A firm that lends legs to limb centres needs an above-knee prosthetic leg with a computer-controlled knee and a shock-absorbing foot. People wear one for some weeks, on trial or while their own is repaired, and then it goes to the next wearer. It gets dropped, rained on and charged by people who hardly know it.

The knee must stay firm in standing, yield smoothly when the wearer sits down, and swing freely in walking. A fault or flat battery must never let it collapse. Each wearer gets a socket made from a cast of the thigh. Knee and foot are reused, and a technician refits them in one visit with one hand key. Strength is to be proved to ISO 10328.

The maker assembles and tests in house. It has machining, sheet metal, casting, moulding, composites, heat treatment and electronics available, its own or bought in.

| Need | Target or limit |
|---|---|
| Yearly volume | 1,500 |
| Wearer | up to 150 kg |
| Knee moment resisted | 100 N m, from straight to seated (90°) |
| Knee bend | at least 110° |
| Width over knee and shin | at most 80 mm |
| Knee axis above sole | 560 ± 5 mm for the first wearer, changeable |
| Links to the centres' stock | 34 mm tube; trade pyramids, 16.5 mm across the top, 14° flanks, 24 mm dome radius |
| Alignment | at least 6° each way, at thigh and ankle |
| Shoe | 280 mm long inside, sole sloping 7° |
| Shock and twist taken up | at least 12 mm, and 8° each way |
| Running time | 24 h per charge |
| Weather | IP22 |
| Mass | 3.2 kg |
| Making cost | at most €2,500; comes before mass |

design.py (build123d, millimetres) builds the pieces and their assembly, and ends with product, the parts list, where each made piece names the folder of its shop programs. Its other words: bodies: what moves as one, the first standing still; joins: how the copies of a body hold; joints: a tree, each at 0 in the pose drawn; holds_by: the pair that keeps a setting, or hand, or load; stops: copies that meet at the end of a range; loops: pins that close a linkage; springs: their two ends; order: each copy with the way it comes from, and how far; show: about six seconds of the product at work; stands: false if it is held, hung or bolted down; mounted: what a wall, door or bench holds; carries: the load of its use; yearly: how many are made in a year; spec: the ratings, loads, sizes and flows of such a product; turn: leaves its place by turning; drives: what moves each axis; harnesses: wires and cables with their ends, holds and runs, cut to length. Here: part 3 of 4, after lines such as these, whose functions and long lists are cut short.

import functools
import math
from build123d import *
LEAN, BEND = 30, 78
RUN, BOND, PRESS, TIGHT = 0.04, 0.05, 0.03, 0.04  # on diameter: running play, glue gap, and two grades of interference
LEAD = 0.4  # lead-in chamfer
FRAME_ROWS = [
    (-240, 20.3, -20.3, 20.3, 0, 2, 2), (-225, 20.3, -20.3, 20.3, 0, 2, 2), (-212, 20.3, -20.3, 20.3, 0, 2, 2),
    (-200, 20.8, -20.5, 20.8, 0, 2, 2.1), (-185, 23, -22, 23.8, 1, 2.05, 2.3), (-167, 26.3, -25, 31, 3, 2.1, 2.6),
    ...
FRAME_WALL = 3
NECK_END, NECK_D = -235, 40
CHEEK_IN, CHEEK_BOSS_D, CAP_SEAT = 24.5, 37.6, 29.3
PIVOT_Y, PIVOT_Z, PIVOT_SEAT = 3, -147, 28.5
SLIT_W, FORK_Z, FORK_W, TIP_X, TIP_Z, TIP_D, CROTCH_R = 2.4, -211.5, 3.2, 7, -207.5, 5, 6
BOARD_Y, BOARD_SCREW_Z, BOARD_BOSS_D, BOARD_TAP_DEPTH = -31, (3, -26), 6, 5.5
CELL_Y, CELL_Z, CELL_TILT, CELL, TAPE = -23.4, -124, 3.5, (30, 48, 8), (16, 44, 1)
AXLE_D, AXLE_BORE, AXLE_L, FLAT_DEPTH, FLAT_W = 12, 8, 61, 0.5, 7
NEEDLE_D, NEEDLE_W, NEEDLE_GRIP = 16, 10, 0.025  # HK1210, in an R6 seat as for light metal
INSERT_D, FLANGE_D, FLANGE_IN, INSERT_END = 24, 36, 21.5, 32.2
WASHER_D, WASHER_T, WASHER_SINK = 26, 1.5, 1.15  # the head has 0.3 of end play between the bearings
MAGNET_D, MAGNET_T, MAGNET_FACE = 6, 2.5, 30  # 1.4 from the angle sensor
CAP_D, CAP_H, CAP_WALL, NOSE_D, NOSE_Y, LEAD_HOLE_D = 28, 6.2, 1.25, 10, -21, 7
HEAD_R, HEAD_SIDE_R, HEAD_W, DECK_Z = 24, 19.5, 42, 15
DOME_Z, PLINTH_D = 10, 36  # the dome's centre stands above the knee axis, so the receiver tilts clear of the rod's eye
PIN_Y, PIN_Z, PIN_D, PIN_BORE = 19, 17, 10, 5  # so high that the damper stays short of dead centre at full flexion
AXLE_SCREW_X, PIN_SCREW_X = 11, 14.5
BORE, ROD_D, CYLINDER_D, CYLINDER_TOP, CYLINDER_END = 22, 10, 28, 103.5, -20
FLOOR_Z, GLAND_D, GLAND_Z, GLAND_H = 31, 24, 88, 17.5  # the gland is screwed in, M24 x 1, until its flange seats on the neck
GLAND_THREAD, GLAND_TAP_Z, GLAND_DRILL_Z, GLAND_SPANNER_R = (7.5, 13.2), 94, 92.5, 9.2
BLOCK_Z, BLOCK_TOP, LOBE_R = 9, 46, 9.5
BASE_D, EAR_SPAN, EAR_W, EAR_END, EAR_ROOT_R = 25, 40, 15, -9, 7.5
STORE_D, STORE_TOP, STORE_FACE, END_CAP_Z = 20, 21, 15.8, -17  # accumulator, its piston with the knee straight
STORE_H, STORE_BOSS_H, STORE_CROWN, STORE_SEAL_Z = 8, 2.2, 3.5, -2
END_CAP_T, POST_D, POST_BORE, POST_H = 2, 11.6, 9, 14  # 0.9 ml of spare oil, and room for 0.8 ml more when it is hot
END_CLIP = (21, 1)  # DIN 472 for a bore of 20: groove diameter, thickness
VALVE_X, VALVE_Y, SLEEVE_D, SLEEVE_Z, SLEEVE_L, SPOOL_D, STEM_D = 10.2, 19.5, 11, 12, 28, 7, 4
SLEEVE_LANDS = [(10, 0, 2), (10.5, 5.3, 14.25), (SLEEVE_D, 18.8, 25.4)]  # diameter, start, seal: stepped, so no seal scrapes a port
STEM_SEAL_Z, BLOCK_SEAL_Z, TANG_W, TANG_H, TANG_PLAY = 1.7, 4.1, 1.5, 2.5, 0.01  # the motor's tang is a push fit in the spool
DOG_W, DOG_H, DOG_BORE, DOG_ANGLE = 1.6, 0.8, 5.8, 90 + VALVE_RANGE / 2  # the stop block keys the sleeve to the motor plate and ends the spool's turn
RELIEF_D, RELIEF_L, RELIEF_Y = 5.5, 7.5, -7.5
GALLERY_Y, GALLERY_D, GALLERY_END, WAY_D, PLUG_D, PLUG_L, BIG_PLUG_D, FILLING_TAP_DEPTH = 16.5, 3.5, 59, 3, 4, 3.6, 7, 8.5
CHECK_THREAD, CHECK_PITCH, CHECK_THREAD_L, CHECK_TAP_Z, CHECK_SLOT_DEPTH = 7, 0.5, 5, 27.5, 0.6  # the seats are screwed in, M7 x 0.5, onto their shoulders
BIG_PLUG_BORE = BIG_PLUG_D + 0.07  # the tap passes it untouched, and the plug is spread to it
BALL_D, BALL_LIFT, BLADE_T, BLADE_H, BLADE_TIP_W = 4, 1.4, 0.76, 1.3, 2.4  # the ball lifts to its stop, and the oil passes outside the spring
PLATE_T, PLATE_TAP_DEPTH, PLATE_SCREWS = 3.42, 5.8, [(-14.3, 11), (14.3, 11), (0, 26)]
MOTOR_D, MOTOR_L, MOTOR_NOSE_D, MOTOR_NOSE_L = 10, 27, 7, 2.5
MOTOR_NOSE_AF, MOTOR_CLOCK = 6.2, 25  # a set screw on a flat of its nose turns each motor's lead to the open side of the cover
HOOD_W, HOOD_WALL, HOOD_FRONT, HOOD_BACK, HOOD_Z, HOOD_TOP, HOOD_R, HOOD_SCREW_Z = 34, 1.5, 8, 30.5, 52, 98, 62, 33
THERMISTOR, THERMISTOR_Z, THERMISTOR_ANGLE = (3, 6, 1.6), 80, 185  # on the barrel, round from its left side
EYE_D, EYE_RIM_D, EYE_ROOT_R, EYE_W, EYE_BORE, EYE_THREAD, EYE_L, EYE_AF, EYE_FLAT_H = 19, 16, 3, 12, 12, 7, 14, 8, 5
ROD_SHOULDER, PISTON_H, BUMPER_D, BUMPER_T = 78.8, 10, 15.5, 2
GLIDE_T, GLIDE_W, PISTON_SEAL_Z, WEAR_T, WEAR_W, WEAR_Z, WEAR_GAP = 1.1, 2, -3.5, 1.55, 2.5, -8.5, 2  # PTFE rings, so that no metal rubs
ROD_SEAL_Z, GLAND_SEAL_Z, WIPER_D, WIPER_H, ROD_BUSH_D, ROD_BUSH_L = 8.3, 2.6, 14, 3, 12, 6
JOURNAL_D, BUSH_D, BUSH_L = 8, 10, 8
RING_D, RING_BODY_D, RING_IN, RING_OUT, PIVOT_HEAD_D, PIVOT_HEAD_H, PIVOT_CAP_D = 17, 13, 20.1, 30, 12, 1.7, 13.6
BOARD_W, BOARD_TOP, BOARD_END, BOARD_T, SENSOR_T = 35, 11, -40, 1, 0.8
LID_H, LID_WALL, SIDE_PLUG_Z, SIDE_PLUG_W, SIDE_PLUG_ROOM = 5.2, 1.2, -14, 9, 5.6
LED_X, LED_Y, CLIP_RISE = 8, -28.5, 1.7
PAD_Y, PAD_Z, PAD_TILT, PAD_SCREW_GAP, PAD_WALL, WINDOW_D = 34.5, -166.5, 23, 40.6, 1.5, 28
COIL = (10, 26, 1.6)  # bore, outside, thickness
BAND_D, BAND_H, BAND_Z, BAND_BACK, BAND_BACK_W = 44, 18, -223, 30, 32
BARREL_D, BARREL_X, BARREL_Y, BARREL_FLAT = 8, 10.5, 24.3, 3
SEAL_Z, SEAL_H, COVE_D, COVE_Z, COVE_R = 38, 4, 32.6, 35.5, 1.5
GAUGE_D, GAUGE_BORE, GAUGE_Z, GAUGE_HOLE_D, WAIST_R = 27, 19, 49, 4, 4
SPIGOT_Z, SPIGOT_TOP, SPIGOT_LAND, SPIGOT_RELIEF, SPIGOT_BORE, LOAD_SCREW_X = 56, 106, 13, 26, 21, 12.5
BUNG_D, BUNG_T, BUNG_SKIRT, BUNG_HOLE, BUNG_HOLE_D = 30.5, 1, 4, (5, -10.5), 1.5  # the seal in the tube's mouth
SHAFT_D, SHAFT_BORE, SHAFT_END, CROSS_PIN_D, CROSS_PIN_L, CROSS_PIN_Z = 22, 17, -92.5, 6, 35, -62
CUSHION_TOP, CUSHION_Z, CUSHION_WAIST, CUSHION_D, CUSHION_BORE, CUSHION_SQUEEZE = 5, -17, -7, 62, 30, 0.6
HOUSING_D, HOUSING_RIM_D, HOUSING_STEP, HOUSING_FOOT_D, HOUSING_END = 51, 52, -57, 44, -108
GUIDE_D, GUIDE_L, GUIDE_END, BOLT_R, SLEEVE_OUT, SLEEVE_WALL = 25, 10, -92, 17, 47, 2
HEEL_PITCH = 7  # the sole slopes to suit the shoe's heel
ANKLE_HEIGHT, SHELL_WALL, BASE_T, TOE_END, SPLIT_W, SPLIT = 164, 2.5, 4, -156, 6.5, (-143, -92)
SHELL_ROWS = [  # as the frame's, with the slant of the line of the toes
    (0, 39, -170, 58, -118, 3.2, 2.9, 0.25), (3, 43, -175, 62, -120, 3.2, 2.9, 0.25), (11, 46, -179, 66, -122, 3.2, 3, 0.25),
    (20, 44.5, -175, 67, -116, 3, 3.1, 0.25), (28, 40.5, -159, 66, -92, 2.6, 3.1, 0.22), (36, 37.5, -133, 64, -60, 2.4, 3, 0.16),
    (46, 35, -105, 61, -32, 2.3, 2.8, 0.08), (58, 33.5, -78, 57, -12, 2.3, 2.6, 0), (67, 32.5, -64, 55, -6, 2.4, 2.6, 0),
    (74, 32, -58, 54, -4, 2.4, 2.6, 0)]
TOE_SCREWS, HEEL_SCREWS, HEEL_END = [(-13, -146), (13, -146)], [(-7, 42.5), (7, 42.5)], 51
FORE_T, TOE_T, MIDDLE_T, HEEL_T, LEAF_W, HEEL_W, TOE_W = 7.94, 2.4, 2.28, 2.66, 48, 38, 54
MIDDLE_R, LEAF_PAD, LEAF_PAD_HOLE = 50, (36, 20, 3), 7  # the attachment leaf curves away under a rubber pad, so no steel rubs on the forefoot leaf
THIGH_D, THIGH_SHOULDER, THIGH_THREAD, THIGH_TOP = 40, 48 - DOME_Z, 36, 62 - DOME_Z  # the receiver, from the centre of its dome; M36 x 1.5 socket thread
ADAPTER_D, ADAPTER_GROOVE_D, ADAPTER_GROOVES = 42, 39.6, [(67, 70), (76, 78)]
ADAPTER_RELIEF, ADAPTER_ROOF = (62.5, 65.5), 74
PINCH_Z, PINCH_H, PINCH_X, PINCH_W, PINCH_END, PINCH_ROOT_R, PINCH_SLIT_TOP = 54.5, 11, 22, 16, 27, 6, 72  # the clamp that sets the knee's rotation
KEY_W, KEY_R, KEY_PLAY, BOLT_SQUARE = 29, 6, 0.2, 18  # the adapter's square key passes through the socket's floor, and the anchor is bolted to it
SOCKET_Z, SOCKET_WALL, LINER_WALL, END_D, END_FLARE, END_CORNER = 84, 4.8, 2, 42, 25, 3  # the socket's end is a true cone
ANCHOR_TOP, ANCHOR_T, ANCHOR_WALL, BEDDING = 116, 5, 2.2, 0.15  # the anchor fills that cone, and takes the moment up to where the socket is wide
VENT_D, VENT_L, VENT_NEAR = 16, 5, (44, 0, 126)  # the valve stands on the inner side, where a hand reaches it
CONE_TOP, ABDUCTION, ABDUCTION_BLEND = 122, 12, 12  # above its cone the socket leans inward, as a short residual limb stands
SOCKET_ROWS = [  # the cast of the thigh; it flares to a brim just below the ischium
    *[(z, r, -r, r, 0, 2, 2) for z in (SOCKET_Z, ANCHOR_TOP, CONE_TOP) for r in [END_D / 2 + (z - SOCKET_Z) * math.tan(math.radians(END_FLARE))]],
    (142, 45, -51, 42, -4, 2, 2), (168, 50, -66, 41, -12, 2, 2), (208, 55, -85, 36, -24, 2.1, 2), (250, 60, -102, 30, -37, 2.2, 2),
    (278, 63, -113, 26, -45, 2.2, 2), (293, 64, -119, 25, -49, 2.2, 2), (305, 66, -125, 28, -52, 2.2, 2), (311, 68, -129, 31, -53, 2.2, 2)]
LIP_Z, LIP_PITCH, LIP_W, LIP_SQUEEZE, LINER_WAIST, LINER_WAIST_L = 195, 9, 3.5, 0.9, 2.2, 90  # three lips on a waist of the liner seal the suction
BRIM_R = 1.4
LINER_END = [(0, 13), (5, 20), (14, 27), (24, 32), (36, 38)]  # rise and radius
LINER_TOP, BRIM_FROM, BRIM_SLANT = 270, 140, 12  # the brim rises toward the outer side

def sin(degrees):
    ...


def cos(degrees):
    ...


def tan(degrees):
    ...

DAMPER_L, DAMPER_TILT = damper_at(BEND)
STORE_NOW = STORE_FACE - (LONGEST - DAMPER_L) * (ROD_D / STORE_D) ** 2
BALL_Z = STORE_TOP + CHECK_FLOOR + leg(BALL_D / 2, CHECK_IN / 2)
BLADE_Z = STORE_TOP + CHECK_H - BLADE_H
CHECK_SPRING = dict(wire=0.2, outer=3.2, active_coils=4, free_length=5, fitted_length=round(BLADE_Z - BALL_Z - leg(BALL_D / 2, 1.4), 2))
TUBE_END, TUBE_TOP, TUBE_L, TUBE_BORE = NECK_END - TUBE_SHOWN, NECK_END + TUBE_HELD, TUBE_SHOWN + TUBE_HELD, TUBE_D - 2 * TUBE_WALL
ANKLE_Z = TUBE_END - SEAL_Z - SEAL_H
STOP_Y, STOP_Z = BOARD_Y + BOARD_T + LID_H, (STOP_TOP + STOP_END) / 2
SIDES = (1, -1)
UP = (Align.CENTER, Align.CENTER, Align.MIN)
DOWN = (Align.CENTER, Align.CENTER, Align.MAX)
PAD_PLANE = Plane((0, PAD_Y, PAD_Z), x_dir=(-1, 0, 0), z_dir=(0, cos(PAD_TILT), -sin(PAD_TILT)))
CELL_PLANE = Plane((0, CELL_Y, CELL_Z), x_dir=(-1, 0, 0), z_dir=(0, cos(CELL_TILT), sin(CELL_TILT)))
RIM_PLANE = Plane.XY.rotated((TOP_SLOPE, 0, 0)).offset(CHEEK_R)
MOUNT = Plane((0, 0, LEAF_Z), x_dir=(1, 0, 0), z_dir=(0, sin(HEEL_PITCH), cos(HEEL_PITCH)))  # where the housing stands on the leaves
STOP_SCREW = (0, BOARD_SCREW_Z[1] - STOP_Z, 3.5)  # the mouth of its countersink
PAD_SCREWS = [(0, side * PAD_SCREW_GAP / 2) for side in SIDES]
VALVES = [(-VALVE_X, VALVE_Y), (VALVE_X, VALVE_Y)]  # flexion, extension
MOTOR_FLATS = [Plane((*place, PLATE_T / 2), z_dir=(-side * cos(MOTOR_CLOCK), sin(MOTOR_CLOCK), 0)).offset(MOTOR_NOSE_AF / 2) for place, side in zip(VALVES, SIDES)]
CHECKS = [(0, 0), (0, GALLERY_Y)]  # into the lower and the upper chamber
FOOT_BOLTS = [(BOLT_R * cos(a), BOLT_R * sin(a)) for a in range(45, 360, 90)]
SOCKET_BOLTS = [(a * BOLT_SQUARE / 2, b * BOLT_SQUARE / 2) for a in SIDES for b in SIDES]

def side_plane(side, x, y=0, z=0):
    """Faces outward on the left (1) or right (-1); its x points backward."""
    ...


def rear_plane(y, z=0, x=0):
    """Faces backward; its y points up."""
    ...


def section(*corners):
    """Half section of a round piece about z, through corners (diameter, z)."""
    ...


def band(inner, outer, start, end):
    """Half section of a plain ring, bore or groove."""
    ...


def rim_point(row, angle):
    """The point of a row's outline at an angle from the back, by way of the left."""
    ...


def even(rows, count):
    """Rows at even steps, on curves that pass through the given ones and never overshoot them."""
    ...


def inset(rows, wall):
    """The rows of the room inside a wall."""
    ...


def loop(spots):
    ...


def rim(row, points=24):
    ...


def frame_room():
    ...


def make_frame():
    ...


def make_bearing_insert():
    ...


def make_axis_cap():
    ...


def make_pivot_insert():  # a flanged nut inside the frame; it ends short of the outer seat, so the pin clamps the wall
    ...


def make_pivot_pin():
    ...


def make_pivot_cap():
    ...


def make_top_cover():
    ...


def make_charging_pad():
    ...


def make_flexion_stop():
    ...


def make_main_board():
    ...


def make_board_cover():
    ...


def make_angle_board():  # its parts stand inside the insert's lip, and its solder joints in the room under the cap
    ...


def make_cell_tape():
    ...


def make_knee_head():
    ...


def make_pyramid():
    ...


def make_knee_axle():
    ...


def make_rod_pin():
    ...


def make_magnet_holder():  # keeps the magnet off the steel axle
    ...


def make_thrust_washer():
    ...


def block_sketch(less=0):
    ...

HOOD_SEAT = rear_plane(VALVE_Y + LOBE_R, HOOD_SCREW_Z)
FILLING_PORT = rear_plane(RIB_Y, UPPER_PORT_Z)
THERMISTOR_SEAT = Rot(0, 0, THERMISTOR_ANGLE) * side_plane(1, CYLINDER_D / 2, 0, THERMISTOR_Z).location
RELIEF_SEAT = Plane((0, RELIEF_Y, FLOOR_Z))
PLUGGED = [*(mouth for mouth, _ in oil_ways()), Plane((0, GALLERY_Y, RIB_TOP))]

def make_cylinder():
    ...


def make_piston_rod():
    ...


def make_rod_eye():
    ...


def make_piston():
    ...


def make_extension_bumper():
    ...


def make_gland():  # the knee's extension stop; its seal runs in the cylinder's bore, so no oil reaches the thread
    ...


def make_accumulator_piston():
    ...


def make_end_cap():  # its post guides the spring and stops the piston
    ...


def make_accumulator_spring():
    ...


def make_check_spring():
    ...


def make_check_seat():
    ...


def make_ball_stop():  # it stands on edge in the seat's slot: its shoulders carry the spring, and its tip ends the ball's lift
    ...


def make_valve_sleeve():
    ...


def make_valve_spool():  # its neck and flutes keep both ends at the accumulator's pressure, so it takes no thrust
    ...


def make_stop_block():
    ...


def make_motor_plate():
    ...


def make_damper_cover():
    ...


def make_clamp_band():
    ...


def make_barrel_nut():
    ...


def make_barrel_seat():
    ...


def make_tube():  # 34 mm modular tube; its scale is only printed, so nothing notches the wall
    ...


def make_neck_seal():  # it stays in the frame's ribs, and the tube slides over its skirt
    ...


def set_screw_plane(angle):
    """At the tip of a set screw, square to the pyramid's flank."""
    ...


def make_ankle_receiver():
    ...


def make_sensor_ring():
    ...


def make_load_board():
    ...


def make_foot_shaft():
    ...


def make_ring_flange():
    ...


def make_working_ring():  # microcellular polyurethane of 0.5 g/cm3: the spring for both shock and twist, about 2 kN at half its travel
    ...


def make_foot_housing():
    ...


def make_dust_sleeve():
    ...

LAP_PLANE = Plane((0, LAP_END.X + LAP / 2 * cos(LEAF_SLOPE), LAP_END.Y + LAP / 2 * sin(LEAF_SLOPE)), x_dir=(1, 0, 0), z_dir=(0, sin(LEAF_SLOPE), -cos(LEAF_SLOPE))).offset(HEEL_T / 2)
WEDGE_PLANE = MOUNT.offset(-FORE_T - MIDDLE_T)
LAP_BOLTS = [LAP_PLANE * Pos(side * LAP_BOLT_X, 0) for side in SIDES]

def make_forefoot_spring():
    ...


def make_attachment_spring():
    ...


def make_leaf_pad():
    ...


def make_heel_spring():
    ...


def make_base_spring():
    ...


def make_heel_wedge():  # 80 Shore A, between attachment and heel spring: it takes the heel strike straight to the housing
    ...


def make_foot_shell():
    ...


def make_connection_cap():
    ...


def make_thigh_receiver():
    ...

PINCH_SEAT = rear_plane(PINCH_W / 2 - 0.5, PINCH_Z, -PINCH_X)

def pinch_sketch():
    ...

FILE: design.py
def key_sketch(play=0):
    with BuildSketch() as sketch:
        RectangleRounded(KEY_W + play, KEY_W + play, KEY_R + play / 2)
    return sketch.face()


def adapter_body(collar, key):
    end = PINCH_Z - PINCH_H / 2
    with BuildPart() as p:
        revolve(section((0, end), (ADAPTER_D, end), (ADAPTER_D, SOCKET_Z, LEAD), (0, SOCKET_Z)))
        extrude(Pos(0, 0, PINCH_Z) * collar, PINCH_H / 2, both=True)
        extrude(Pos(0, 0, SOCKET_Z) * key, SOCKET_WALL)
        revolve(section((0, end), (THIGH_THREAD, end), (THIGH_THREAD, ADAPTER_RELIEF[0]), (THIGH_THREAD + 0.4, ADAPTER_RELIEF[0]), (THIGH_THREAD + 0.4, ADAPTER_RELIEF[1]),
                        (THIGH_THREAD - 1.5, ADAPTER_RELIEF[1]), (THIGH_THREAD - 1.5, ADAPTER_ROOF), (0, ADAPTER_ROOF)), mode=Mode.SUBTRACT)
        for groove in ADAPTER_GROOVES:
            revolve(band(ADAPTER_GROOVE_D, ADAPTER_D, *groove), mode=Mode.SUBTRACT)
    return p.part


def make_socket_adapter():  # it stands off the receiver's shoulder, turns to any angle, and is pinched on the thread
    with BuildPart() as p:
        add(adapter_body(pinch_sketch(), key_sketch()))
        with BuildSketch(Plane.YZ):
            SlotCenterPoint((0, PINCH_Z), (0, PINCH_SLIT_TOP), SLIT_W)
        extrude(amount=-ADAPTER_D, mode=Mode.SUBTRACT)
        with Locations(PINCH_SEAT):
            Cylinder(9 / 2, PINCH_W, align=UP, mode=Mode.SUBTRACT)
            Hole(5.5 / 2, PINCH_W / 2)
            Hole(5 / 2)
        with Locations(*[(*place, ADAPTER_ROOF) for place in SOCKET_BOLTS]):
            Cylinder(6 / 2, ADAPTER_D, align=UP, mode=Mode.SUBTRACT)
    return p.part


def brim_plane(row):
    """The plane through the middle of one of the socket's rows: level low down, and at the brim's slant on top."""
    z, _, front, back, *_ = row
    share = sin(90 * min(max(z - BRIM_FROM, 0) / (LINER_TOP - BRIM_FROM), 1)) ** 2
    inward = tan(ABDUCTION) * (math.hypot(max(z - CONE_TOP, 0), ABDUCTION_BLEND) - ABDUCTION_BLEND)
    return Plane((inward, (front + back) / 2, z), z_dir=(share * tan(BRIM_SLANT), 0, 1))


def socket_axis():
    """The way in which the cast and the liner's core draw out."""
    return (brim_plane(SOCKET_ROWS[-1]).origin - (0, 0, CONE_TOP)).normalized()


def socket_skin(rows, wall=0, ruled=False, seam=0):
    """A smooth solid through the rows, each lifted onto its plane, with an even wall laid over it."""
    planes = [brim_plane(row) for row in rows]
    rims = [[p + (plane.origin.X, 0, -p.X * plane.z_dir.X / plane.z_dir.Z) for p in rim(row)] for row, plane in zip(rows, planes)]

    def outward(i, k):
        around, up = rims[i][(k + 1) % len(rims[i])] - rims[i][k - 1], rims[min(i + 1, len(rims) - 1)][k] - rims[max(i - 1, 0)][k]
        normal = up.cross(around).normalized()
        level = normal - planes[i].z_dir * normal.dot(planes[i].z_dir)
        return level / level.length ** 2

    return Solid.make_loft([loop([spots[k] + outward(i, k) * wall for k in range(-seam, len(spots) - seam)]) for i, spots in enumerate(rims)], ruled)


def socket_rows(less=0):
    return inset(even(SOCKET_ROWS, 37), less)


def socket_row(z, less=0):
    rows = socket_rows(less)
    below, above = next((a, b) for a, b in zip(rows, rows[1:]) if b[0] > z)
    return [u + (v - u) * (z - below[0]) / (above[0] - below[0]) for u, v in zip(below, above)]


def socket_body(rows, wall=0):
    with BuildPart() as p:
        add(socket_skin(rows, wall))
        fillet(p.edges().sort_by(Axis.Z)[0], END_CORNER + wall)
    return p.part


def cast_rows():
    return [socket_row(SOCKET_Z + SOCKET_WALL), *socket_rows()[1:]]


def socket_cast():
    return socket_body(cast_rows())


@functools.cache
def socket_outside():
    return socket_body([socket_rows()[0], *cast_rows()], SOCKET_WALL)


@functools.cache
def vent_plane():
    wall = max(socket_outside().faces(), key=lambda face: face.area)
    spot = wall.closest_points(VENT_NEAR)[0]
    return Plane(spot, z_dir=wall.normal_at(spot))


def make_thigh_socket():
    with BuildPart() as p:
        add(socket_outside())
        add(socket_cast(), mode=Mode.SUBTRACT)
        split(bisect_by=brim_plane(SOCKET_ROWS[-2]), keep=Keep.BOTTOM)
        fillet(p.faces().filter_by(GeomType.PLANE).sort_by(Axis.Z)[-1].edges(), BRIM_R)
        extrude(Pos(0, 0, SOCKET_Z) * key_sketch(KEY_PLAY), SOCKET_WALL + 1, both=True, mode=Mode.SUBTRACT)
        with Locations(vent_plane()):
            Hole(10 / 2, 2 * SOCKET_WALL)  # M10 x 1
    return p.part


def liner_rows(less=0):
    """The liner's outside, or with a wall its inside: a round end, then the socket's shape with a waist for the lips."""
    end = SOCKET_Z + SOCKET_WALL + ANCHOR_T + 1 + less
    dome = [(end + max(rise - less / 2, 0), r - less, less - r, r - less, 0, 2, 2) for rise, r in LINER_END]
    waist = lambda z: LINER_WAIST * cos(min(180 * abs(z - LIP_Z) / LINER_WAIST_L, 90)) ** 2
    return even([*dome, *[socket_row(z, less + waist(z)) for z, *_ in socket_rows() if dome[-1][0] + 12 < z < LINER_TOP + 15]], 24)


def liner_body():
    """The liner's outside. Its lips lean toward the brim, so air passes out, and the air outside presses them shut."""
    with BuildPart() as p:
        add(socket_skin(liner_rows()))
        for z in (LIP_Z - LIP_PITCH, LIP_Z, LIP_Z + LIP_PITCH):
            root = LINER_WAIST + 0.6
            add(socket_skin([socket_row(z - LIP_W, root), socket_row(z - 1.2, -LIP_SQUEEZE), socket_row(z - 0.4, -LIP_SQUEEZE), socket_row(z, root)], ruled=True, seam=12))
    return p.part


def make_liner():
    with BuildPart() as p:
        add(liner_body())
        split(bisect_by=brim_plane(liner_rows()[-2]), keep=Keep.BOTTOM)
        add(socket_skin(liner_rows(LINER_WALL)), mode=Mode.SUBTRACT)
    return p.part


def socket_end(z, out):
    """A corner (diameter, z) so far outside the cone that the socket's end is formed on."""
    return END_D + 2 * (z - SOCKET_Z) * tan(END_FLARE) + 2 * out / cos(END_FLARE), z


def end_corner(floor, out, radius):
    """From a floor round the corner onto that cone."""
    d, z = socket_end(floor + radius * (1 - sin(END_FLARE)), out)
    return (d - 2 * radius * cos(END_FLARE), floor), -radius, (d, z)


def make_socket_anchor():
    floor, inside = SOCKET_Z + SOCKET_WALL, -BEDDING - ANCHOR_WALL
    well = socket_end(floor + ANCHOR_T + 1, inside)
    with BuildPart() as p:
        revolve(section((0, floor), *end_corner(floor, -BEDDING, END_CORNER), (*socket_end(ANCHOR_TOP, -BEDDING), 0.6),
                        (*socket_end(ANCHOR_TOP, inside), LEAD), well, (well[0], floor + ANCHOR_T), (0, floor + ANCHOR_T)))
        with Locations(*[(*place, floor + ANCHOR_T) for place in SOCKET_BOLTS]):
            CounterSinkHole(6.6 / 2, 13.5 / 2, counter_sink_angle=90)
    return p.part


# ---------------------------------------------------------------- bought parts

def fastener(d, length, key, top, *head):
    """A screw with a socket; head: the corners from the shank's upper end to the top face."""
    with BuildPart() as p:
        revolve(section((0, -length), (d, -length, min(0.12 * d, 0.6)), *head, (0, top)))
        with BuildSketch(Plane.XY.offset(top)):
            RegularPolygon(key / 2, 6, major_radius=False)
        extrude(amount=-0.6 * key, mode=Mode.SUBTRACT)
    return p.part


def make_cap_screw(d, length):  # ISO 4762
    head, key = {2: (3.8, 1.5), 2.5: (4.5, 2), 5: (8.5, 4)}[d]
    return fastener(d, length, key, d, (d, 0), (head, 0), (head, d, d / 12))


def make_button_screw(d, length):  # ISO 7380
    head, high, key = {4: (7.6, 2.2, 2.5), 5: (9.5, 2.75, 3), 6: (10.5, 3.3, 4)}[d]
    return fastener(d, length, key, high, (d, 0), (head, 0), (head, 0.4), -0.6 * head, (1.3 * key, high))


def make_sunk_screw(d, length):  # ISO 10642
    head, key = {4: (8.96, 2.5), 6: (13.44, 4)}[d]
    return fastener(d, length, key, 0, (d, (d - head) / 2), (head, 0))


def make_lobed_screw(length):  # ISO 14581 M2.5, with a T8 recess
    with BuildPart() as p:
        revolve(section((0, -length), (2.5, -length, 0.3), (2.5, -1.25), (5, 0), (0, 0)))
        with BuildSketch():
            Circle(1.2)
            with PolarLocations(1.3, 6):
                Circle(0.43, mode=Mode.SUBTRACT)
        extrude(amount=-1, mode=Mode.SUBTRACT)
    return p.part


def make_set_screw(d, length):  # ISO 4026
    return fastener(d, length, d / 2, 0, (d, 0, 0.06 * d))


def make_o_ring(bore, cord):
    with BuildPart() as p:
        Torus((bore + cord) / 2, cord / 2)
    return p.part


def make_round(inner, outer, length):
    """Needle bearings, wrapped bushes, PTFE rings, wiper, magnets, light pipe, coil, cable bush and dowel."""
    with BuildPart() as p:
        revolve(band(inner, outer, 0, length))
    return p.part


def make_wear_band():
    with BuildPart() as p:
        revolve(band(BORE - RUN - 2 * WEAR_T, BORE - RUN, 0, WEAR_W))
        Box(WEAR_GAP, BORE, BORE, align=(Align.CENTER, Align.MIN, Align.CENTER), rotation=(0, 0, 90), mode=Mode.SUBTRACT)
    return p.part


def make_snap_ring(groove, thickness):  # DIN 472
    with BuildPart() as p:
        with BuildSketch():
            Circle(groove / 2)
            with Locations((0, -0.4)):
                Circle(groove / 2 - 2, mode=Mode.SUBTRACT)
            with PolarLocations(groove / 2 - 2.3, 2, 250, 80):
                Circle(1.6)
                Circle(0.8, mode=Mode.SUBTRACT)
            Rectangle(2.2, groove, align=DOWN[1:], mode=Mode.SUBTRACT)
        extrude(amount=thickness)
    return p.part


def make_plug(d, length):
    with BuildPart() as p:
        revolve(section((0, -length), (d, -length, 0.3), (d, 0), (0.7 * d, 0), (0.7 * d, -0.3 * d), -0.4 * d, (0, -0.1 * d)))
    return p.part


def make_suction_valve():  # air leaves by itself; its button lets air in, to take the leg off
    with BuildPart() as p:
        revolve(section((0, -VENT_L), (10, -VENT_L, 0.5), (10, 0), (VENT_D, 0), (VENT_D, 5, 1), (9, 5), (9, 8, 0.8), (0, 8)))
        Cylinder(2, VENT_L, align=DOWN, mode=Mode.SUBTRACT)
    return p.part


def make_ball():
    with BuildPart() as p:
        Sphere(BALL_D / 2)
    return p.part


def make_valve_motor():
    nose = MOTOR_NOSE_D - 0.02
    with BuildPart() as p:
        revolve(section((0, 4), (3.04, 4), (3.04, -MOTOR_NOSE_L), (nose, -MOTOR_NOSE_L, 0.3), (nose, 0), (MOTOR_D, 0), (MOTOR_D, MOTOR_L, LEAD), (0, MOTOR_L)))
        with Locations(*[(side * (MOTOR_NOSE_AF / 2 + 1), 0) for side in SIDES]):
            Box(2, MOTOR_D, MOTOR_NOSE_L, align=DOWN, mode=Mode.SUBTRACT)
        for z in (10, 23):  # gearhead, motor, position sensor
            revolve(band(MOTOR_D - 0.4, MOTOR_D, z, z + 0.3), mode=Mode.SUBTRACT)
    return p.part


def make_motor_shaft():
    with BuildPart() as p:
        revolve(band(0, 3, 0.2 - PLATE_T - TANG_H, 3.96))
        with Locations(*[(side * (TANG_W / 2 + 1), 0, 0.2 - PLATE_T) for side in SIDES]):
            Box(2, 4, TANG_H, align=DOWN, mode=Mode.SUBTRACT)
    return p.part


def make_cell():
    with BuildPart() as p:
        Box(*CELL, align=UP)
        fillet(p.edges().filter_by(Axis.Y), 2.5)
    return p.part


def make_thermistor():  # bedded on the barrel in heat-conducting epoxy
    with BuildPart() as p:
        Box(*THERMISTOR[:2], 2 * THERMISTOR[2])
        fillet(p.edges().group_by(Axis.Z)[-1], 0.5)
        with Locations(rear_plane(0, -CYLINDER_D / 2)):
            Cylinder(CYLINDER_D / 2, CYLINDER_D, mode=Mode.SUBTRACT)
    return p.part


def make_wire_clip():
    with BuildPart() as p:
        Box(4, 4, 2 * CLIP_RISE, align=UP)
        fillet(p.edges().filter_by(Axis.Y).group_by(Axis.Z)[-1], 1.2)
        with Locations(rear_plane(0, CLIP_RISE)):
            Hole(1.8 / 2)
            Box(0.8, 4, 5, align=(Align.CENTER, Align.MIN, Align.CENTER), mode=Mode.SUBTRACT)
    return p.part


def clip_planes(side):
    """Where a valve motor's lead is clipped: to the frame's wall beside the rear opening, and to the flat of the valve block."""
    wall = max(frame_room().faces(), key=lambda face: face.area)
    spot = wall.closest_points((side * 26, 27, -97))[0]
    inward = -wall.normal_at(spot)
    flat = block_sketch().edges().filter_by(GeomType.LINE).sort_by_distance((side * EAR_SPAN, 0))[0]
    return (SHIN * Plane(spot, x_dir=Vector(0, 0, 1).cross(inward), z_dir=inward).offset(0.04).location,
            DAMPER * Plane(flat.center() + (0, 0, 36), x_dir=flat % 0, z_dir=(flat % 0).cross(Vector(0, 0, side * (flat % 0).Y))).location)


def make_strain_gauge():  # its tail runs a quarter round the waist, and covers the hole that its leads go through
    with BuildPart() as p:
        Box(7, GAUGE_D, 7, align=(Align.CENTER, Align.MIN, Align.CENTER))
        with Locations((0, -3)):
            Box(GAUGE_D, GAUGE_D, GAUGE_HOLE_D + 1.5, align=(Align.MIN, Align.MIN, Align.CENTER))
        revolve(band(GAUGE_D, GAUGE_D + 0.8, -4, 4), mode=Mode.INTERSECT)
    return p.part


# ---------------------------------------------------------------- where the links stand

SOLE_TILT = LEAN - HEEL_PITCH
FOOT = Pos(0, 0, max(row[3] * sin(SOLE_TILT) - row[0] * cos(SOLE_TILT) for row in SHELL_ROWS) + 0.05) * Rot(-SOLE_TILT, 0, 0)
ANKLE = FOOT * MOUNT.offset(-HOUSING_END).location
SHIN = ANKLE * Pos(0, 0, -ANKLE_Z)
THIGH = SHIN * Rot(-BEND, 0, 0)
DOME = THIGH * Pos(0, 0, DOME_Z)
DAMPER = SHIN * Pos(0, PIVOT_Y, PIVOT_Z) * Rot(-DAMPER_TILT, 0, 0)
ROD = DAMPER * Pos(0, 0, DAMPER_L)
PAD, RIM, BOARD, STOP = (SHIN * plane.location for plane in (PAD_PLANE, RIM_PLANE, rear_plane(BOARD_Y), rear_plane(STOP_Y, STOP_Z)))


def sideways(link, side, x, y=0, z=0):
    return link * side_plane(side, x, y, z).location


def at(link, *point):
    return [round(v, 3) for v in (link * Pos(*point)).position]


def way(link, *direction):
    return [round(v, 5) for v in ((link * Pos(*direction)).position - link.position).normalized()]


def copies(name, *numbers):
    """Names of the copies 1 to n, or from one number to another."""
    first, last = (1, *numbers)[-2:]
    return [f"{name}-{k}" for k in range(first, last + 1)]


if __name__ == "__main__":
    def each(piece, places):
        return [place * piece for place in places]

    valves = [DAMPER * Pos(*v, SLEEVE_Z) * Rot(0, 0, 90 - DOG_ANGLE) for v in VALVES]
    motors = [DAMPER * Pos(*v, BLOCK_TOP + PLATE_T) * Rot(0, 0, math.copysign(MOTOR_CLOCK, v[0])) for v in VALVES]
    checks = [DAMPER * Pos(*c) for c in CHECKS]
    shell_top = SHELL_ROWS[-1][0]
    assembly = Compound(children=[
        SHIN * make_frame(),  # Frame-1
        *each(make_bearing_insert(), [sideways(SHIN, s, FLANGE_IN) for s in SIDES]),  # Bearing insert
        *each(make_round(AXLE_D + 0.02, NEEDLE_D, NEEDLE_W), [sideways(SHIN, s, FLANGE_IN) for s in SIDES]),  # Needle bearing
        *each(make_axis_cap(), [sideways(SHIN, s, CAP_SEAT) for s in SIDES]),  # Axis cap
        *each(make_pivot_insert(), [sideways(SHIN, s, RING_IN, PIVOT_Y, PIVOT_Z) for s in SIDES]),  # Pivot insert
        *each(make_pivot_pin(), [sideways(SHIN, s, RING_OUT, PIVOT_Y, PIVOT_Z) for s in SIDES]),  # Pivot pin
        *each(make_pivot_cap(), [sideways(SHIN, s, RING_OUT, PIVOT_Y, PIVOT_Z) for s in SIDES]),  # Pivot cap
        RIM * make_top_cover(),  # Top cover-1
        RIM * Pos(LED_X, LED_Y, -5.5) * make_round(0, 2.04, 10),  # Light pipe-1

        PAD * make_charging_pad(),  # Charging pad-1
        PAD * Pos(0, 0, -PAD_WALL - COIL[2]) * make_round(*COIL),  # Charging coil-1
        PAD * Pos(0, 0, -PAD_WALL - 2) * make_round(0, 8, 2),  # Charger magnet-1
        *each(make_lobed_screw(6), [PAD * Pos(*s, -0.25) for s in PAD_SCREWS] + [DAMPER * HOOD_SEAT.offset(HOOD_WALL).location]),  # Cover screw
        STOP * make_flexion_stop(),  # Flexion stop-1
        BOARD * make_main_board(),  # Main board-1
        BOARD * Pos(0, 0, BOARD_T) * make_board_cover(),  # Board cover-1
        BOARD * Pos(0, BOARD_SCREW_Z[0], BOARD_T + LID_H - 0.25) * make_lobed_screw(10),  # Board screw-1
        STOP * Pos(*STOP_SCREW) * Pos(0, 0, -0.25) * make_lobed_screw(14),  # Stop screw-1
        sideways(SHIN, -1, -INSERT_END - SENSOR_T) * make_angle_board(),  # Angle board-1
        sideways(SHIN, 1, CAP_SEAT - 4, NOSE_Y) * make_round(LEAD_HOLE_D - 1, LEAD_HOLE_D + 0.1, 4.5),  # Lead bush-1
        SHIN * CELL_PLANE.location * make_cell_tape(),  # Cell tape-1
        SHIN * CELL_PLANE.offset(TAPE[2]).location * make_cell(),  # Cell-1
        *each(make_wire_clip(), [*clip_planes(-1), *clip_planes(1)]),  # Wire clip

        THIGH * make_knee_head(),  # Knee head-1
        DOME * make_pyramid(),  # Pyramid-1
        THIGH * Rot(0, 90, 0) * Pos(0, 0, -AXLE_L / 2) * make_knee_axle(),  # Knee axle-1
        THIGH * Pos(-HEAD_W / 2, PIN_Y, PIN_Z) * Rot(0, 90, 0) * make_rod_pin(),  # Rod pin-1
        THIGH * Pos(AXLE_SCREW_X, FLAT_DEPTH - AXLE_D / 2 - 16, 0) * Rot(90, 0, 0) * make_set_screw(5, 16),  # Axle set screw-1
        THIGH * rear_plane(PIN_Y + PIN_D / 2 - FLAT_DEPTH + 6, PIN_Z, PIN_SCREW_X).location * make_set_screw(4, 6),  # Pin set screw-1
        *each(make_thrust_washer(), [sideways(THIGH, s, HEAD_W / 2 - WASHER_SINK) for s in SIDES]),  # Thrust washer
        sideways(THIGH, 1, MAGNET_FACE) * make_magnet_holder(),  # Magnet holder-1
        sideways(THIGH, 1, MAGNET_FACE - MAGNET_T) * make_round(0, MAGNET_D, MAGNET_T),  # Angle magnet-1
        DOME * make_thigh_receiver(),  # Thigh receiver-1
        THIGH * make_socket_adapter(),  # Socket adapter-1
        THIGH * PINCH_SEAT.location * make_cap_screw(5, 16),  # Pinch screw-1
        THIGH * make_thigh_socket(),  # Thigh socket-1
        THIGH * make_liner(),  # Liner-1
        THIGH * make_socket_anchor(),  # Socket anchor-1
        THIGH * vent_plane().offset(BEDDING).location * make_suction_valve(),  # Suction valve-1
        *each(make_sunk_screw(6, 16), [THIGH * Pos(*b, SOCKET_Z + SOCKET_WALL + ANCHOR_T) for b in SOCKET_BOLTS]),  # Socket screw
        *each(make_set_screw(8, 16), [link * set_screw_plane(a).offset(16).location for link in (DOME, ANKLE) for a in range(0, 360, 90)]),  # Alignment screw

        DAMPER * make_cylinder(),  # Cylinder-1
        *each(make_round(JOURNAL_D, BUSH_D + TIGHT, BUSH_L), [sideways(DAMPER, s, EAR_SPAN / 2 - BUSH_L) for s in SIDES]),  # Pivot bush
        DAMPER * Pos(0, 0, GLAND_Z) * make_gland(),  # Gland-1
        DAMPER * Pos(0, 0, GLAND_Z + GLAND_SEAL_Z) * make_o_ring(19, 1.5),  # Gland seal-1
        DAMPER * Pos(0, 0, GLAND_Z + ROD_SEAL_Z) * make_o_ring(12, 1.5),  # Rod seal-1
        DAMPER * Pos(0, 0, GLAND_Z + ROD_SEAL_Z - GLIDE_W / 2) * make_round(ROD_D - RUN, ROD_D - RUN + 2 * GLIDE_T, GLIDE_W),  # Rod glide ring-1
        DAMPER * Pos(0, 0, GLAND_Z) * make_round(ROD_D, ROD_BUSH_D + TIGHT, ROD_BUSH_L),  # Rod bush-1
        DAMPER * Pos(0, 0, GLAND_Z + GLAND_H - WIPER_H) * make_round(ROD_D - 0.3, WIPER_D + 0.1, WIPER_H),  # Wiper-1
        DAMPER * Pos(0, 0, END_CAP_Z) * make_end_cap(),  # End cap-1
        DAMPER * Pos(0, 0, END_CAP_Z - END_CLIP[1]) * make_snap_ring(*END_CLIP),  # End snap ring-1
        DAMPER * Pos(0, 0, STORE_NOW) * make_accumulator_piston(),  # Accumulator piston-1
        DAMPER * Pos(0, 0, STORE_NOW + STORE_SEAL_Z) * make_o_ring(17, 1.5),  # Accumulator seal-1
        DAMPER * Pos(0, 0, END_CAP_Z + END_CAP_T) * make_accumulator_spring(),  # Accumulator spring-1
        *each(make_check_seat(), [c * Pos(0, 0, STORE_TOP) for c in checks]),  # Check seat
        *each(make_ball(), [c * Pos(0, 0, BALL_Z) for c in checks]),  # Check ball
        *each(make_check_spring(), [c * Pos(0, 0, BLADE_Z - CHECK_SPRING["fitted_length"]) for c in checks]),  # Check spring
        *each(make_ball_stop(), [sideways(c, 1, -BLADE_T / 2, 0, BLADE_Z) for c in checks]),  # Ball stop
        *each(make_plug(PLUG_D, PLUG_L), [DAMPER * mouth.location for mouth in PLUGGED]),  # Expander plug
        DAMPER * Pos(0, GALLERY_Y, BLOCK_Z) * Rot(180, 0, 0) * make_plug(BIG_PLUG_BORE, BIG_PLUG_D),  # Gallery plug-1
        DAMPER * RELIEF_SEAT.location * make_plug(RELIEF_D + PRESS, RELIEF_L),  # Relief valve-1
        DAMPER * FILLING_PORT.location * make_button_screw(4, 4),  # Filling screw-1
        *each(make_valve_sleeve(), valves),  # Valve sleeve
        *each(make_valve_spool(), valves),  # Valve spool
        *each(make_stop_block(), [v * Pos(0, 0, SLEEVE_L) * Rot(0, 0, DOG_ANGLE) for v in valves]),  # Stop block
        *each(make_o_ring(8, 1), [v * Pos(0, 0, SLEEVE_LANDS[0][2]) for v in valves]),  # Lower sleeve seal
        *each(make_o_ring(8.5, 1), [v * Pos(0, 0, SLEEVE_LANDS[1][2]) for v in valves]),  # Middle sleeve seal
        *each(make_o_ring(9, 1), [v * Pos(0, 0, z) for z in (SLEEVE_LANDS[2][2], SLEEVE_L + BLOCK_SEAL_Z) for v in valves]),  # Sleeve seal
        *each(make_o_ring(3.8, 1), [v * Pos(0, 0, SLEEVE_L + STEM_SEAL_Z) for v in valves]),  # Stem seal
        DAMPER * Pos(0, 0, BLOCK_TOP) * make_motor_plate(),  # Motor plate-1
        *each(make_cap_screw(2.5, 8), [DAMPER * Pos(*s, BLOCK_TOP + PLATE_T) for s in PLATE_SCREWS]),  # Plate screw
        *each(make_valve_motor(), motors),  # Valve motor
        *each(make_motor_shaft(), [v * Pos(0, 0, BLOCK_TOP + PLATE_T - SLEEVE_Z) for v in valves]),  # Motor shaft
        *each(make_set_screw(2, 6), [DAMPER * Pos(0, 0, BLOCK_TOP) * flat.offset(6).location for flat in MOTOR_FLATS]),  # Motor set screw
        DAMPER * make_damper_cover(),  # Damper cover-1
        DAMPER * THERMISTOR_SEAT * make_thermistor(),  # Oil thermistor-1
        ROD * make_piston_rod(),  # Piston rod-1
        ROD * make_rod_eye(),  # Rod eye-1
        sideways(ROD, 1, -EYE_W / 2) * make_round(PIN_D, EYE_BORE + TIGHT, EYE_W),  # Eye bush-1
        ROD * Pos(0, 0, -ROD_SHOULDER) * make_piston(),  # Piston-1
        ROD * Pos(0, 0, PISTON_SEAL_Z - ROD_SHOULDER) * make_o_ring(17, 1.5),  # Piston seal-1
        ROD * Pos(0, 0, PISTON_SEAL_Z - ROD_SHOULDER - GLIDE_W / 2) * make_round(BORE - 2 * GLIDE_T, BORE, GLIDE_W),  # Piston glide ring-1
        ROD * Pos(0, 0, WEAR_Z - ROD_SHOULDER) * make_wear_band(),  # Wear band-1
        ROD * Pos(0, 0, -ROD_SHOULDER) * make_extension_bumper(),  # Extension bumper-1

        SHIN * Pos(0, 0, BAND_Z) * make_clamp_band(),  # Clamp band-1
        SHIN * Pos(-BARREL_X, BARREL_Y, BAND_Z) * make_barrel_nut(),  # Barrel nut-1
        SHIN * Pos(BARREL_X, BARREL_Y, BAND_Z) * make_barrel_seat(),  # Barrel seat-1
        sideways(SHIN, 1, BARREL_X + BARREL_FLAT, BARREL_Y, BAND_Z) * make_cap_screw(5, 30),  # Clamp screw-1
        SHIN * Pos(0, 0, TUBE_END) * make_tube(),  # Tube-1
        SHIN * Pos(0, 0, TUBE_TOP) * make_neck_seal(),  # Neck seal-1
        ANKLE * make_ankle_receiver(),  # Ankle receiver-1
        ANKLE * Pos(0, 0, SEAL_Z) * make_sensor_ring(),  # Sensor ring-1
        *each(make_strain_gauge(), [ANKLE * Pos(0, 0, GAUGE_Z) * Rot(0, 0, a) for a in (0, 180)]),  # Strain gauge
        ANKLE * Pos(0, 0, SPIGOT_TOP) * make_load_board(),  # Load board-1
        *each(make_cap_screw(2, 4), [ANKLE * Pos(s * LOAD_SCREW_X, 0, SPIGOT_TOP + BOARD_T) for s in SIDES]),  # Load board screw

        ANKLE * make_foot_shaft(),  # Foot shaft-1
        ANKLE * make_ring_flange(),  # Ring flange-1
        sideways(ANKLE, 1, -CROSS_PIN_L / 2, 0, CROSS_PIN_Z) * make_round(0, CROSS_PIN_D, CROSS_PIN_L),  # Retainer pin-1
        ANKLE * make_working_ring(),  # Working ring-1
        ANKLE * make_foot_housing(),  # Foot housing-1
        *each(make_round(SHAFT_D, GUIDE_D + TIGHT, GUIDE_L), [ANKLE * Pos(0, 0, z) for z in (GUIDE_END, CUSHION_Z - GUIDE_L)]),  # Guide bush
        ANKLE * Pos(0, 0, HOUSING_STEP) * make_dust_sleeve(),  # Dust sleeve-1
        FOOT * make_forefoot_spring(),  # Forefoot spring-1
        FOOT * make_attachment_spring(),  # Attachment spring-1
        FOOT * LAP_PLANE.offset(-HEEL_T - MIDDLE_T - LEAF_PAD[2]).location * make_leaf_pad(),  # Leaf pad-1
        FOOT * make_heel_spring(),  # Heel spring-1
        FOOT * Pos(0, 0, SHELL_WALL) * make_base_spring(),  # Base spring-1
        FOOT * WEDGE_PLANE.location * make_heel_wedge(),  # Heel wedge-1
        *each(make_button_screw(6, 20), [ANKLE * Pos(*b, HOUSING_END - FORE_T - MIDDLE_T) * Rot(180, 0, 0) for b in FOOT_BOLTS]),  # Housing bolt
        *each(make_button_screw(5, 6), [FOOT * b for b in LAP_BOLTS]),  # Leaf bolt
        *each(make_sunk_screw(4, 8), [FOOT * Pos(*s, SHELL_WALL) * Rot(180, 0, 0) for s in TOE_SCREWS + HEEL_SCREWS]),  # Sole screw
        FOOT * make_foot_shell(),  # Foot shell-1
        FOOT * Pos(0, 0, shell_top) * make_connection_cap(),  # Connection cap-1
    ])


# ---------------------------------------------------------------- wiring
# VBAT: the cell, 3.7 V, fused at 1.5 A. It feeds one bridge of four MOSFETs (0.63 A) for each valve motor, which stalls at 0.4 A.
# +3V3: MCP1700, 250 mA, fed by the cell or, on the charger, by the coil. It feeds processor, inertial sensor and radio: 12 mA.
# +3V3S: switched from +3V3. It feeds angle board, load board with its gauges, the motors' position sensors and the oil thermistor: 18 mA.
# Laid aside, shipped or at 3.4 V, the processor parks the valves, switches +3V3S off and sleeps on 0.1 mA until motion or the charger wakes it.
# Charging: coil, bridge, MCP73833 at 0.2 A, which stops when the cell is full, too hot or too cold. The processor then shorts the bridge's inputs,
# so the tuned coil's steady current passes the 5.6 V clamp by.
# There is no brake and no stop button: on a fault or a flat cell the valves are parked at stance resistance, and a watchdog restarts the processor,
# which homes each valve on its stop. If the cell drops out, a 0.47 F capacitor feeds VBAT: parking both valves takes 0.12 V of it, and the beeper has the rest.
# By the oil thermistor the processor trims the valves for viscosity; it warns at 55 C, and at 65 C it parks them until the damper has cooled.

LEFT, RIGHT, BACK, FRONT, ABOVE, BELOW = (1, 0, 0), (-1, 0, 0), (0, 1, 0), (0, -1, 0), (0, 0, 1), (0, 0, -1)
BUS = [("+3V3S", "red", 0.02), ("GND", "black", 0.02), ("SCL", "yellow", 0.001), ("SDA", "green", 0.001)]


def wires(start, end, cores, size="AWG32 PTFE"):
    return [[net, f"{start}.{k}", f"{end}.{k}", f"{size} {colour}", amps] for k, (net, colour, amps) in enumerate(cores, 1)]


def on_main(ref, **more):
    return {"board": "Main board-1", "ref": ref, **more}


def lead(copy, link, place, out, row):
    return {"on": copy, "by": "lead", "at": at(link, *place), "out": way(link, *out), "row": way(link, *row), "pitch": 0.8}


def stuck(copy, link, place, along=ABOVE):
    return {"by": "glue", "on": copy, "at": at(link, *place), "along": way(link, *along)}


def on_wall(z, angle, level=False):
    """A bead of silicone on the inside of the frame, at an angle from the back; the lead runs down through it, or level."""
    rows = even(inset(FRAME_ROWS, FRAME_WALL + 1.3), 260)
    k = min(range(len(rows)), key=lambda i: abs(rows[i][0] - z))
    ahead, behind = (rim_point(rows[k], angle + step) if level else rim_point(rows[k + step], angle) for step in (3, -3))
    return stuck("Frame-1", SHIN, rim_point(rows[k], angle), ahead - behind)


def inline(pins, place, out, row, **more):
    return {"by": f"PicoBlade {pins}", "body": "shin", "at": at(SHIN, *place), "out": way(SHIN, *out), "row": way(SHIN, *row), **more}


def valve_leads(k, side, net, colour, thermistor=False):
    """One is laid in the empty frame. The motor's comes down the cylinder, crosses in a loop near the pivot, and is plugged to it at the rear opening."""
    drive = [(net + "_A", colour, 0.4), (net + "_B", "white", 0.4), BUS[0], (net + "_POS", "grey", 0.001), BUS[1]]
    cores = drive + [("OIL", "violet", 0.001)] * thermistor
    place = (side * (VALVE_X + MOTOR_D / 2 * sin(MOTOR_CLOCK)), VALVE_Y - MOTOR_D / 2 * cos(MOTOR_CLOCK), BLOCK_TOP + PLATE_T + MOTOR_L - 2.5)
    keyed = colour + " lead, on its own side"
    plug = lambda up, mate: inline(len(cores), (side * 23, 15, -72), (0, -3 * up, 4 * up), (0, 4, 3), mates=f"{mate} {k}.plug", keyed=keyed, after="@damper")
    moving = {"name": f"Valve motor {k}", "after": "@damper",
              "ends": {"plug": plug(-1, "Valve lead"), "motor": lead(f"Valve motor-{k}", DAMPER, place, (side * sin(MOTOR_CLOCK), -cos(MOTOR_CLOCK), 0), ABOVE)},
              "holds": {"barrel": stuck("Cylinder-1", DAMPER, (side * 15, 2.6, 60)),
                        **{name: {"by": f"Wire clip-{2 * k - 1 + n}", "at": at(clip, 0, 0, CLIP_RISE), "along": way(clip, *BACK)}
                           for n, (name, clip) in enumerate(zip(("frame", "block"), clip_planes(side)))}},
              "runs": [["plug", 28, "frame", 56, at(SHIN, side * 23.5, 19, -128), "block", 25, "barrel", 22, "motor"]], "wires": wires("plug", "motor", drive)}
    if thermistor:  # its return is crimped in with the position sensor's
        moving["ends"]["oil"] = lead("Oil thermistor-1", DAMPER * THERMISTOR_SEAT, (0, -THERMISTOR[1] / 2, THERMISTOR[2] / 2), FRONT, LEFT)
        moving["runs"].append(["barrel", 17, "oil"])
        moving["wires"] += [["OIL", "plug.6", "oil.1", "AWG32 PTFE violet", 0.001], ["GND", "plug.5", "oil.2", "AWG32 PTFE black", 0.001]]
    return [{"name": f"Valve lead {k}", "after": "Main board-1", "ends": {"board": on_main(f"J{4 + k}", keyed=keyed), "plug": plug(1, "Valve motor")},
             "holds": {"wall": on_wall(-56, side * 122, level=True)}, "runs": [["board", 26, "wall", 37, "plug"]], "wires": wires("board", "plug", cores)}, moving]


def gauge_lead(k, side, net):
    cores = [BUS[0], (net + "_P", "green", 0.001), (net + "_N", "white", 0.001), BUS[1]]
    return {"name": f"Gauge {k}", "after": "Load board-1",
            "ends": {"board": {"board": "Load board-1", "ref": f"J{k + 1}", "out": way(ANKLE, *BELOW)},
                     "gauge": lead(f"Strain gauge-{k}", ANKLE, (side * GAUGE_D / 2, 0, GAUGE_Z), (-side, 0, 0), BACK)},
            "runs": [["board", 72, at(ANKLE, side * 4, 0, GAUGE_Z + 2), "gauge"]], "wires": wires("board", "gauge", cores)}


TUBE_PLUG = (0, 0, NECK_END + 10)
HARNESSES = [
    *valve_leads(1, -1, "FLEX", "blue", thermistor=True), *valve_leads(2, 1, "EXT", "orange"), gauge_lead(1, 1, "REAR"), gauge_lead(2, -1, "FRONT"),
    {"name": "Cell", "after": "Main board-1",
     "ends": {"board": on_main("J1"), "cell": lead("Cell-1", SHIN * CELL_PLANE.location, (9, CELL[1] / 2, TAPE[2] + 2), (0, 1, 0), LEFT)},
     "holds": {"wall": on_wall(-72, -160)}, "runs": [["board", 33, "wall", 30, "cell"]],
     "wires": wires("board", "cell", [("VCELL", "red", 0.85), ("NTC", "yellow", 0.001), ("GND", "black", 0.85)], "AWG28 PTFE")},
    {"name": "Coil", "after": "@pad",
     "ends": {"board": on_main("J2"), "coil": lead("Charging coil-1", PAD, (8, 3, -PAD_WALL - COIL[2]), BELOW, LEFT)},
     "holds": {"calf": on_wall(-138, -62), "side": on_wall(-92, -88), "waist": on_wall(-68, -100), "cheek": on_wall(-36, -114)},
     "runs": [["board", 30, at(SHIN, -23.8, -20, -17), "cheek", 37, "waist", 27, "side", 52, "calf", 37, "coil"]],
     "wires": wires("board", "coil", [("COIL", "brown", 0.3), ("AC2", "brown", 0.3)], "AWG30 PTFE")},
    {"name": "Angle sensor", "after": "Angle board-1",
     "ends": {"board": on_main("J3", keyed="only this short lead reaches it"), "sensor": {"board": "Angle board-1", "ref": "J1", "out": RIGHT}},
     "runs": [["board", 27, at(SHIN, 23.5, -23, -10), at(SHIN, 25, -22, -1), "sensor"]],
     "wires": wires("board", "sensor", [*BUS, ("ANGLE", "white", 0.001)])},
    {"name": "Shin", "after": "Board cover-1",
     "ends": {"board": on_main("J4"), "plug": inline(4, TUBE_PLUG, ABOVE, LEFT, mates="Tube.plug", fitted_in_place=True)},
     "holds": {"high": on_wall(-68, 160), "middle": on_wall(-102, 137), "low": on_wall(-146, 134),
               "seal": {"by": "Neck seal-1", "at": at(SHIN, *BUNG_HOLE, TUBE_TOP + BUNG_T / 2), "along": way(SHIN, *ABOVE)}},
     "runs": [["board", 29, "high", 40, "middle", 50, "low", 30, "seal", 70, *[at(SHIN, 10 * sin(a), -10 * cos(a), TUBE_TOP - a / 8) for a in (90, 180, 270)], "plug"]],
     "wires": wires("board", "plug", BUS)},
    {"name": "Tube", "after": "Load board screw-2",  # its slack is pushed back into the tube
     "ends": {"board": {"board": "Load board-1", "ref": "J1"}, "plug": inline(4, TUBE_PLUG, BELOW, LEFT, mates="Shin.plug", after="@tube")},
     "runs": [["board", 140, *[at(ANKLE, 11 * cos(a), 11 * sin(a), SPIGOT_TOP + 18 + a / 18) for a in range(0, 541, 90)], "plug"]], "wires": wires("board", "plug", BUS)}]


# ---------------------------------------------------------------- the product

AL, AL_SOFT, HARD, STAINLESS, BRONZE, PLASTIC = "aluminium 7075-T6", "aluminium 6061-T6", "stainless steel 420", "stainless steel 303", "phosphor bronze", "PC-ABS"
LEAF_STEEL = "alloy steel 42CrMo4"
DARK, SKIN_TONE = "#3a383c plastic", "#c99c76 plastic"

MADE = {
    "Frame": ("aluminium A356", "#b3aa9c paint"), "Bearing insert": (AL, "aluminium"), "Axis cap": ("TPU", DARK),
    "Pivot insert": (HARD, "stainless steel"), "Pivot pin": (HARD, "brass"), "Pivot cap": ("TPU", DARK),
    "Top cover": (PLASTIC, DARK), "Charging pad": (PLASTIC, DARK), "Flexion stop": (AL, "black anodised aluminium"),
    "Main board": ("FR4", "green"), "Angle board": ("FR4", "green"), "Load board": ("FR4", "green"),
    "Board cover": (PLASTIC, "black plastic"), "Cell tape": ("foam", "grey foam"),
    "Knee head": (AL, "aluminium"), "Pyramid": (HARD, "stainless steel"), "Knee axle": ("bearing steel 100Cr6", "steel"), "Rod pin": (HARD, "blackened steel"),
    "Thrust washer": ("acetal (POM)", "black plastic"), "Magnet holder": (AL_SOFT, "aluminium"),
    "Thigh receiver": (HARD, "stainless steel"), "Socket adapter": (AL, "#787e88 anodised aluminium"), "Thigh socket": ("PP", "#24262a plastic"),
    "Liner": ("silicone", "#9a9da0 plastic"), "Socket anchor": (AL, "aluminium"),
    "Cylinder": (AL, "dark grey anodised aluminium"), "Gland": (AL, "dark grey anodised aluminium"),
    "End cap": (AL_SOFT, "aluminium"), "Accumulator piston": (AL_SOFT, "aluminium"), "Accumulator spring": ("spring steel", "steel"),
    "Check seat": (STAINLESS, "stainless steel"), "Check spring": ("stainless steel 304", "stainless steel"), "Ball stop": ("stainless steel 304", "stainless steel"),
    "Valve sleeve": (HARD, "stainless steel"), "Valve spool": (HARD, "stainless steel"), "Stop block": (BRONZE, "bronze"),
    "Motor plate": (AL_SOFT, "aluminium"), "Damper cover": ("PA6", "#45464a plastic"),
    "Piston rod": (HARD, "polished stainless steel"), "Rod eye": (HARD, "stainless steel"),
    "Piston": (AL, "aluminium"), "Extension bumper": ("rubber NBR", "black rubber"),
    "Clamp band": (AL, "dark grey anodised aluminium"), "Barrel nut": (HARD, "stainless steel"), "Barrel seat": (HARD, "stainless steel"),
    "Tube": (AL, "aluminium"), "Ankle receiver": (HARD, "stainless steel"), "Sensor ring": ("rubber EPDM", "black rubber"), "Neck seal": ("rubber NBR", "black rubber"),
    "Foot shaft": (HARD, "stainless steel"), "Ring flange": (AL, "dark grey anodised aluminium"), "Working ring": ("foam", "black rubber"),  # a dense elastomer foam
    "Foot housing": (AL, "dark grey anodised aluminium"), "Dust sleeve": ("rubber EPDM", "black rubber"),
    "Forefoot spring": (LEAF_STEEL, "black paint"), "Attachment spring": (LEAF_STEEL, "black paint"), "Heel spring": (LEAF_STEEL, "black paint"),
    "Base spring": ("PBT-GF30", "white plastic"), "Heel wedge": ("rubber", "grey rubber"), "Leaf pad": ("rubber EPDM", "black rubber"),
    "Foot shell": ("rubber", SKIN_TONE), "Connection cap": ("TPU", SKIN_TONE)}  # the shell is cast polyurethane rubber


def thread(male, d, pitch, start, end, x=0, y=0):
    return {"male": male, "d": d, "pitch": pitch, "from": [x, y, start], "to": [x, y, end]}


THREADS = {
    "Pivot insert": [thread(False, 10, 1, 0, PIVOT_SEAT - RING_IN - 0.3)], "Pivot pin": [thread(True, 10, 1, PIVOT_SEAT - RING_OUT - 2, RING_IN - RING_OUT)],
    "Piston rod": [thread(True, 8, 1, -ROD_SHOULDER - 2, 0.5 - ROD_SHOULDER - PISTON_H), thread(False, EYE_THREAD, 1, -EYE_L, -EYE_L - 11.5)],
    "Rod eye": [thread(True, EYE_THREAD, 1, -EYE_L - 2, -EYE_L - 10)], "Piston": [thread(False, 8, 1, 0, -PISTON_H)],
    "Gland": [thread(True, GLAND_D, 1, *GLAND_THREAD)], "Check seat": [thread(True, CHECK_THREAD, CHECK_PITCH, 0, CHECK_THREAD_L)],
    "Cylinder": [thread(False, GLAND_D, 1, CYLINDER_TOP, GLAND_TAP_Z),
                 *[thread(False, CHECK_THREAD, CHECK_PITCH, z, CHECK_TAP_Z, *place) for z, place in zip((STORE_TOP, BLOCK_Z + BIG_PLUG_D), CHECKS)]],
    "Thigh receiver": [thread(True, THIGH_THREAD, 1.5, THIGH_SHOULDER + 3, THIGH_TOP)],
    "Socket adapter": [thread(False, THIGH_THREAD, 1.5, PINCH_Z - PINCH_H / 2, ADAPTER_RELIEF[0])]}
MORE = {**{name: {"threads": threads} for name, threads in THREADS.items()}, "Frame": {"inside": "#4a4742 paint"}}


def unit(name, material, finish, grams, **more):
    return {"bought": name, "material": material, "finish": finish, "grams": grams, **more}


GEARMOTOR = "coreless gear motor 10 mm 3 V 0.5 W, 64:1 planetary, with position sensor and leads"
BOUGHT = {
    **{name: {"bought": standard} for name, standard in {
        "Axle set screw": "ISO4026 M5x16", "Pin set screw": "ISO4026 M4x6", "Motor set screw": "ISO4026 M2x6", "Socket screw": "ISO10642 M6x16",
        "Plate screw": "ISO4762 M2.5x8", "Load board screw": "ISO4762 M2x4", "Housing bolt": "ISO7380 M6x20",
        "Leaf bolt": "ISO7380 M5x6", "Sole screw": "ISO10642 M4x8", "Check ball": "BALL 4",
        "Charger magnet": "MAGNET 8x2", "Angle magnet": "MAGNET 6x2.5"}.items()},  # the angle magnet is magnetised across its diameter
    **{name: {"bought": standard, "finish": "zinc steel"} for name, standard in {
        "Alignment screw": "ISO4026 M8x16", "Clamp screw": "ISO4762 M5x30 10.9", "Pinch screw": "ISO4762 M5x16 10.9"}.items()},
    **{name: {"bought": "ORING " + size, "material": "rubber NBR"} for name, size in {
        "Gland seal": "19x1.5", "Rod seal": "12x1.5", "Piston seal": "17x1.5", "Accumulator seal": "17x1.5",
        "Lower sleeve seal": "8x1", "Middle sleeve seal": "8.5x1", "Sleeve seal": "9x1", "Stem seal": "3.8x1"}.items()},
    "Cover screw": unit("countersunk screw ISO 14581 M2.5 x 6", "stainless steel 304", "stainless steel", 0.3, threads=[thread(True, 2.5, 0.45, -1.25, -6)]),
    "Board screw": unit("countersunk screw ISO 14581 M2.5 x 10", "stainless steel 304", "stainless steel", 0.4, threads=[thread(True, 2.5, 0.45, -1.25, -10)]),
    "Stop screw": unit("countersunk screw ISO 14581 M2.5 x 14", "stainless steel 304", "stainless steel", 0.5, threads=[thread(True, 2.5, 0.45, -1.25, -14)]),
    "Retainer pin": unit("hardened dowel pin ISO 8734 6 x 35", "bearing steel 100Cr6", "steel", 7.7),
    "Filling screw": unit("sealing screw M4 x 4 with its seal under the head", "stainless steel 304", "stainless steel", 0.9, threads=[thread(True, 4, 0.7, 0, -4)]),
    "Needle bearing": unit("drawn-cup needle bearing HK1210", "bearing steel 100Cr6", "steel", 4.6),
    "End snap ring": unit("circlip DIN 472 20 x 1", "spring steel", "blackened steel", 0.9, flexible=True),
    "Expander plug": unit("expander sealing plug 4 mm", "stainless steel 304", "stainless steel", 0.3),
    "Gallery plug": unit("expander sealing plug 7 mm", "stainless steel 304", "stainless steel", 1.8),
    "Relief valve": unit("press-in pressure relief insert 5.5 mm, opens at 200 bar", "stainless steel 304", "stainless steel", 1),
    "Guide bush": unit("PTFE-lined wrapped bush ISO 3547 22 x 25 x 10", "steel", "steel", 8),
    "Rod bush": unit("PTFE-lined wrapped bush ISO 3547 10 x 12 x 6", "steel", "steel", 1.5),
    "Eye bush": unit("PTFE-lined wrapped bush ISO 3547 10 x 12 x 12, bronze-backed", BRONZE, "bronze", 3.2),
    "Pivot bush": unit("PTFE-lined wrapped bush ISO 3547 8 x 10 x 8, bronze-backed", BRONZE, "bronze", 1.7),
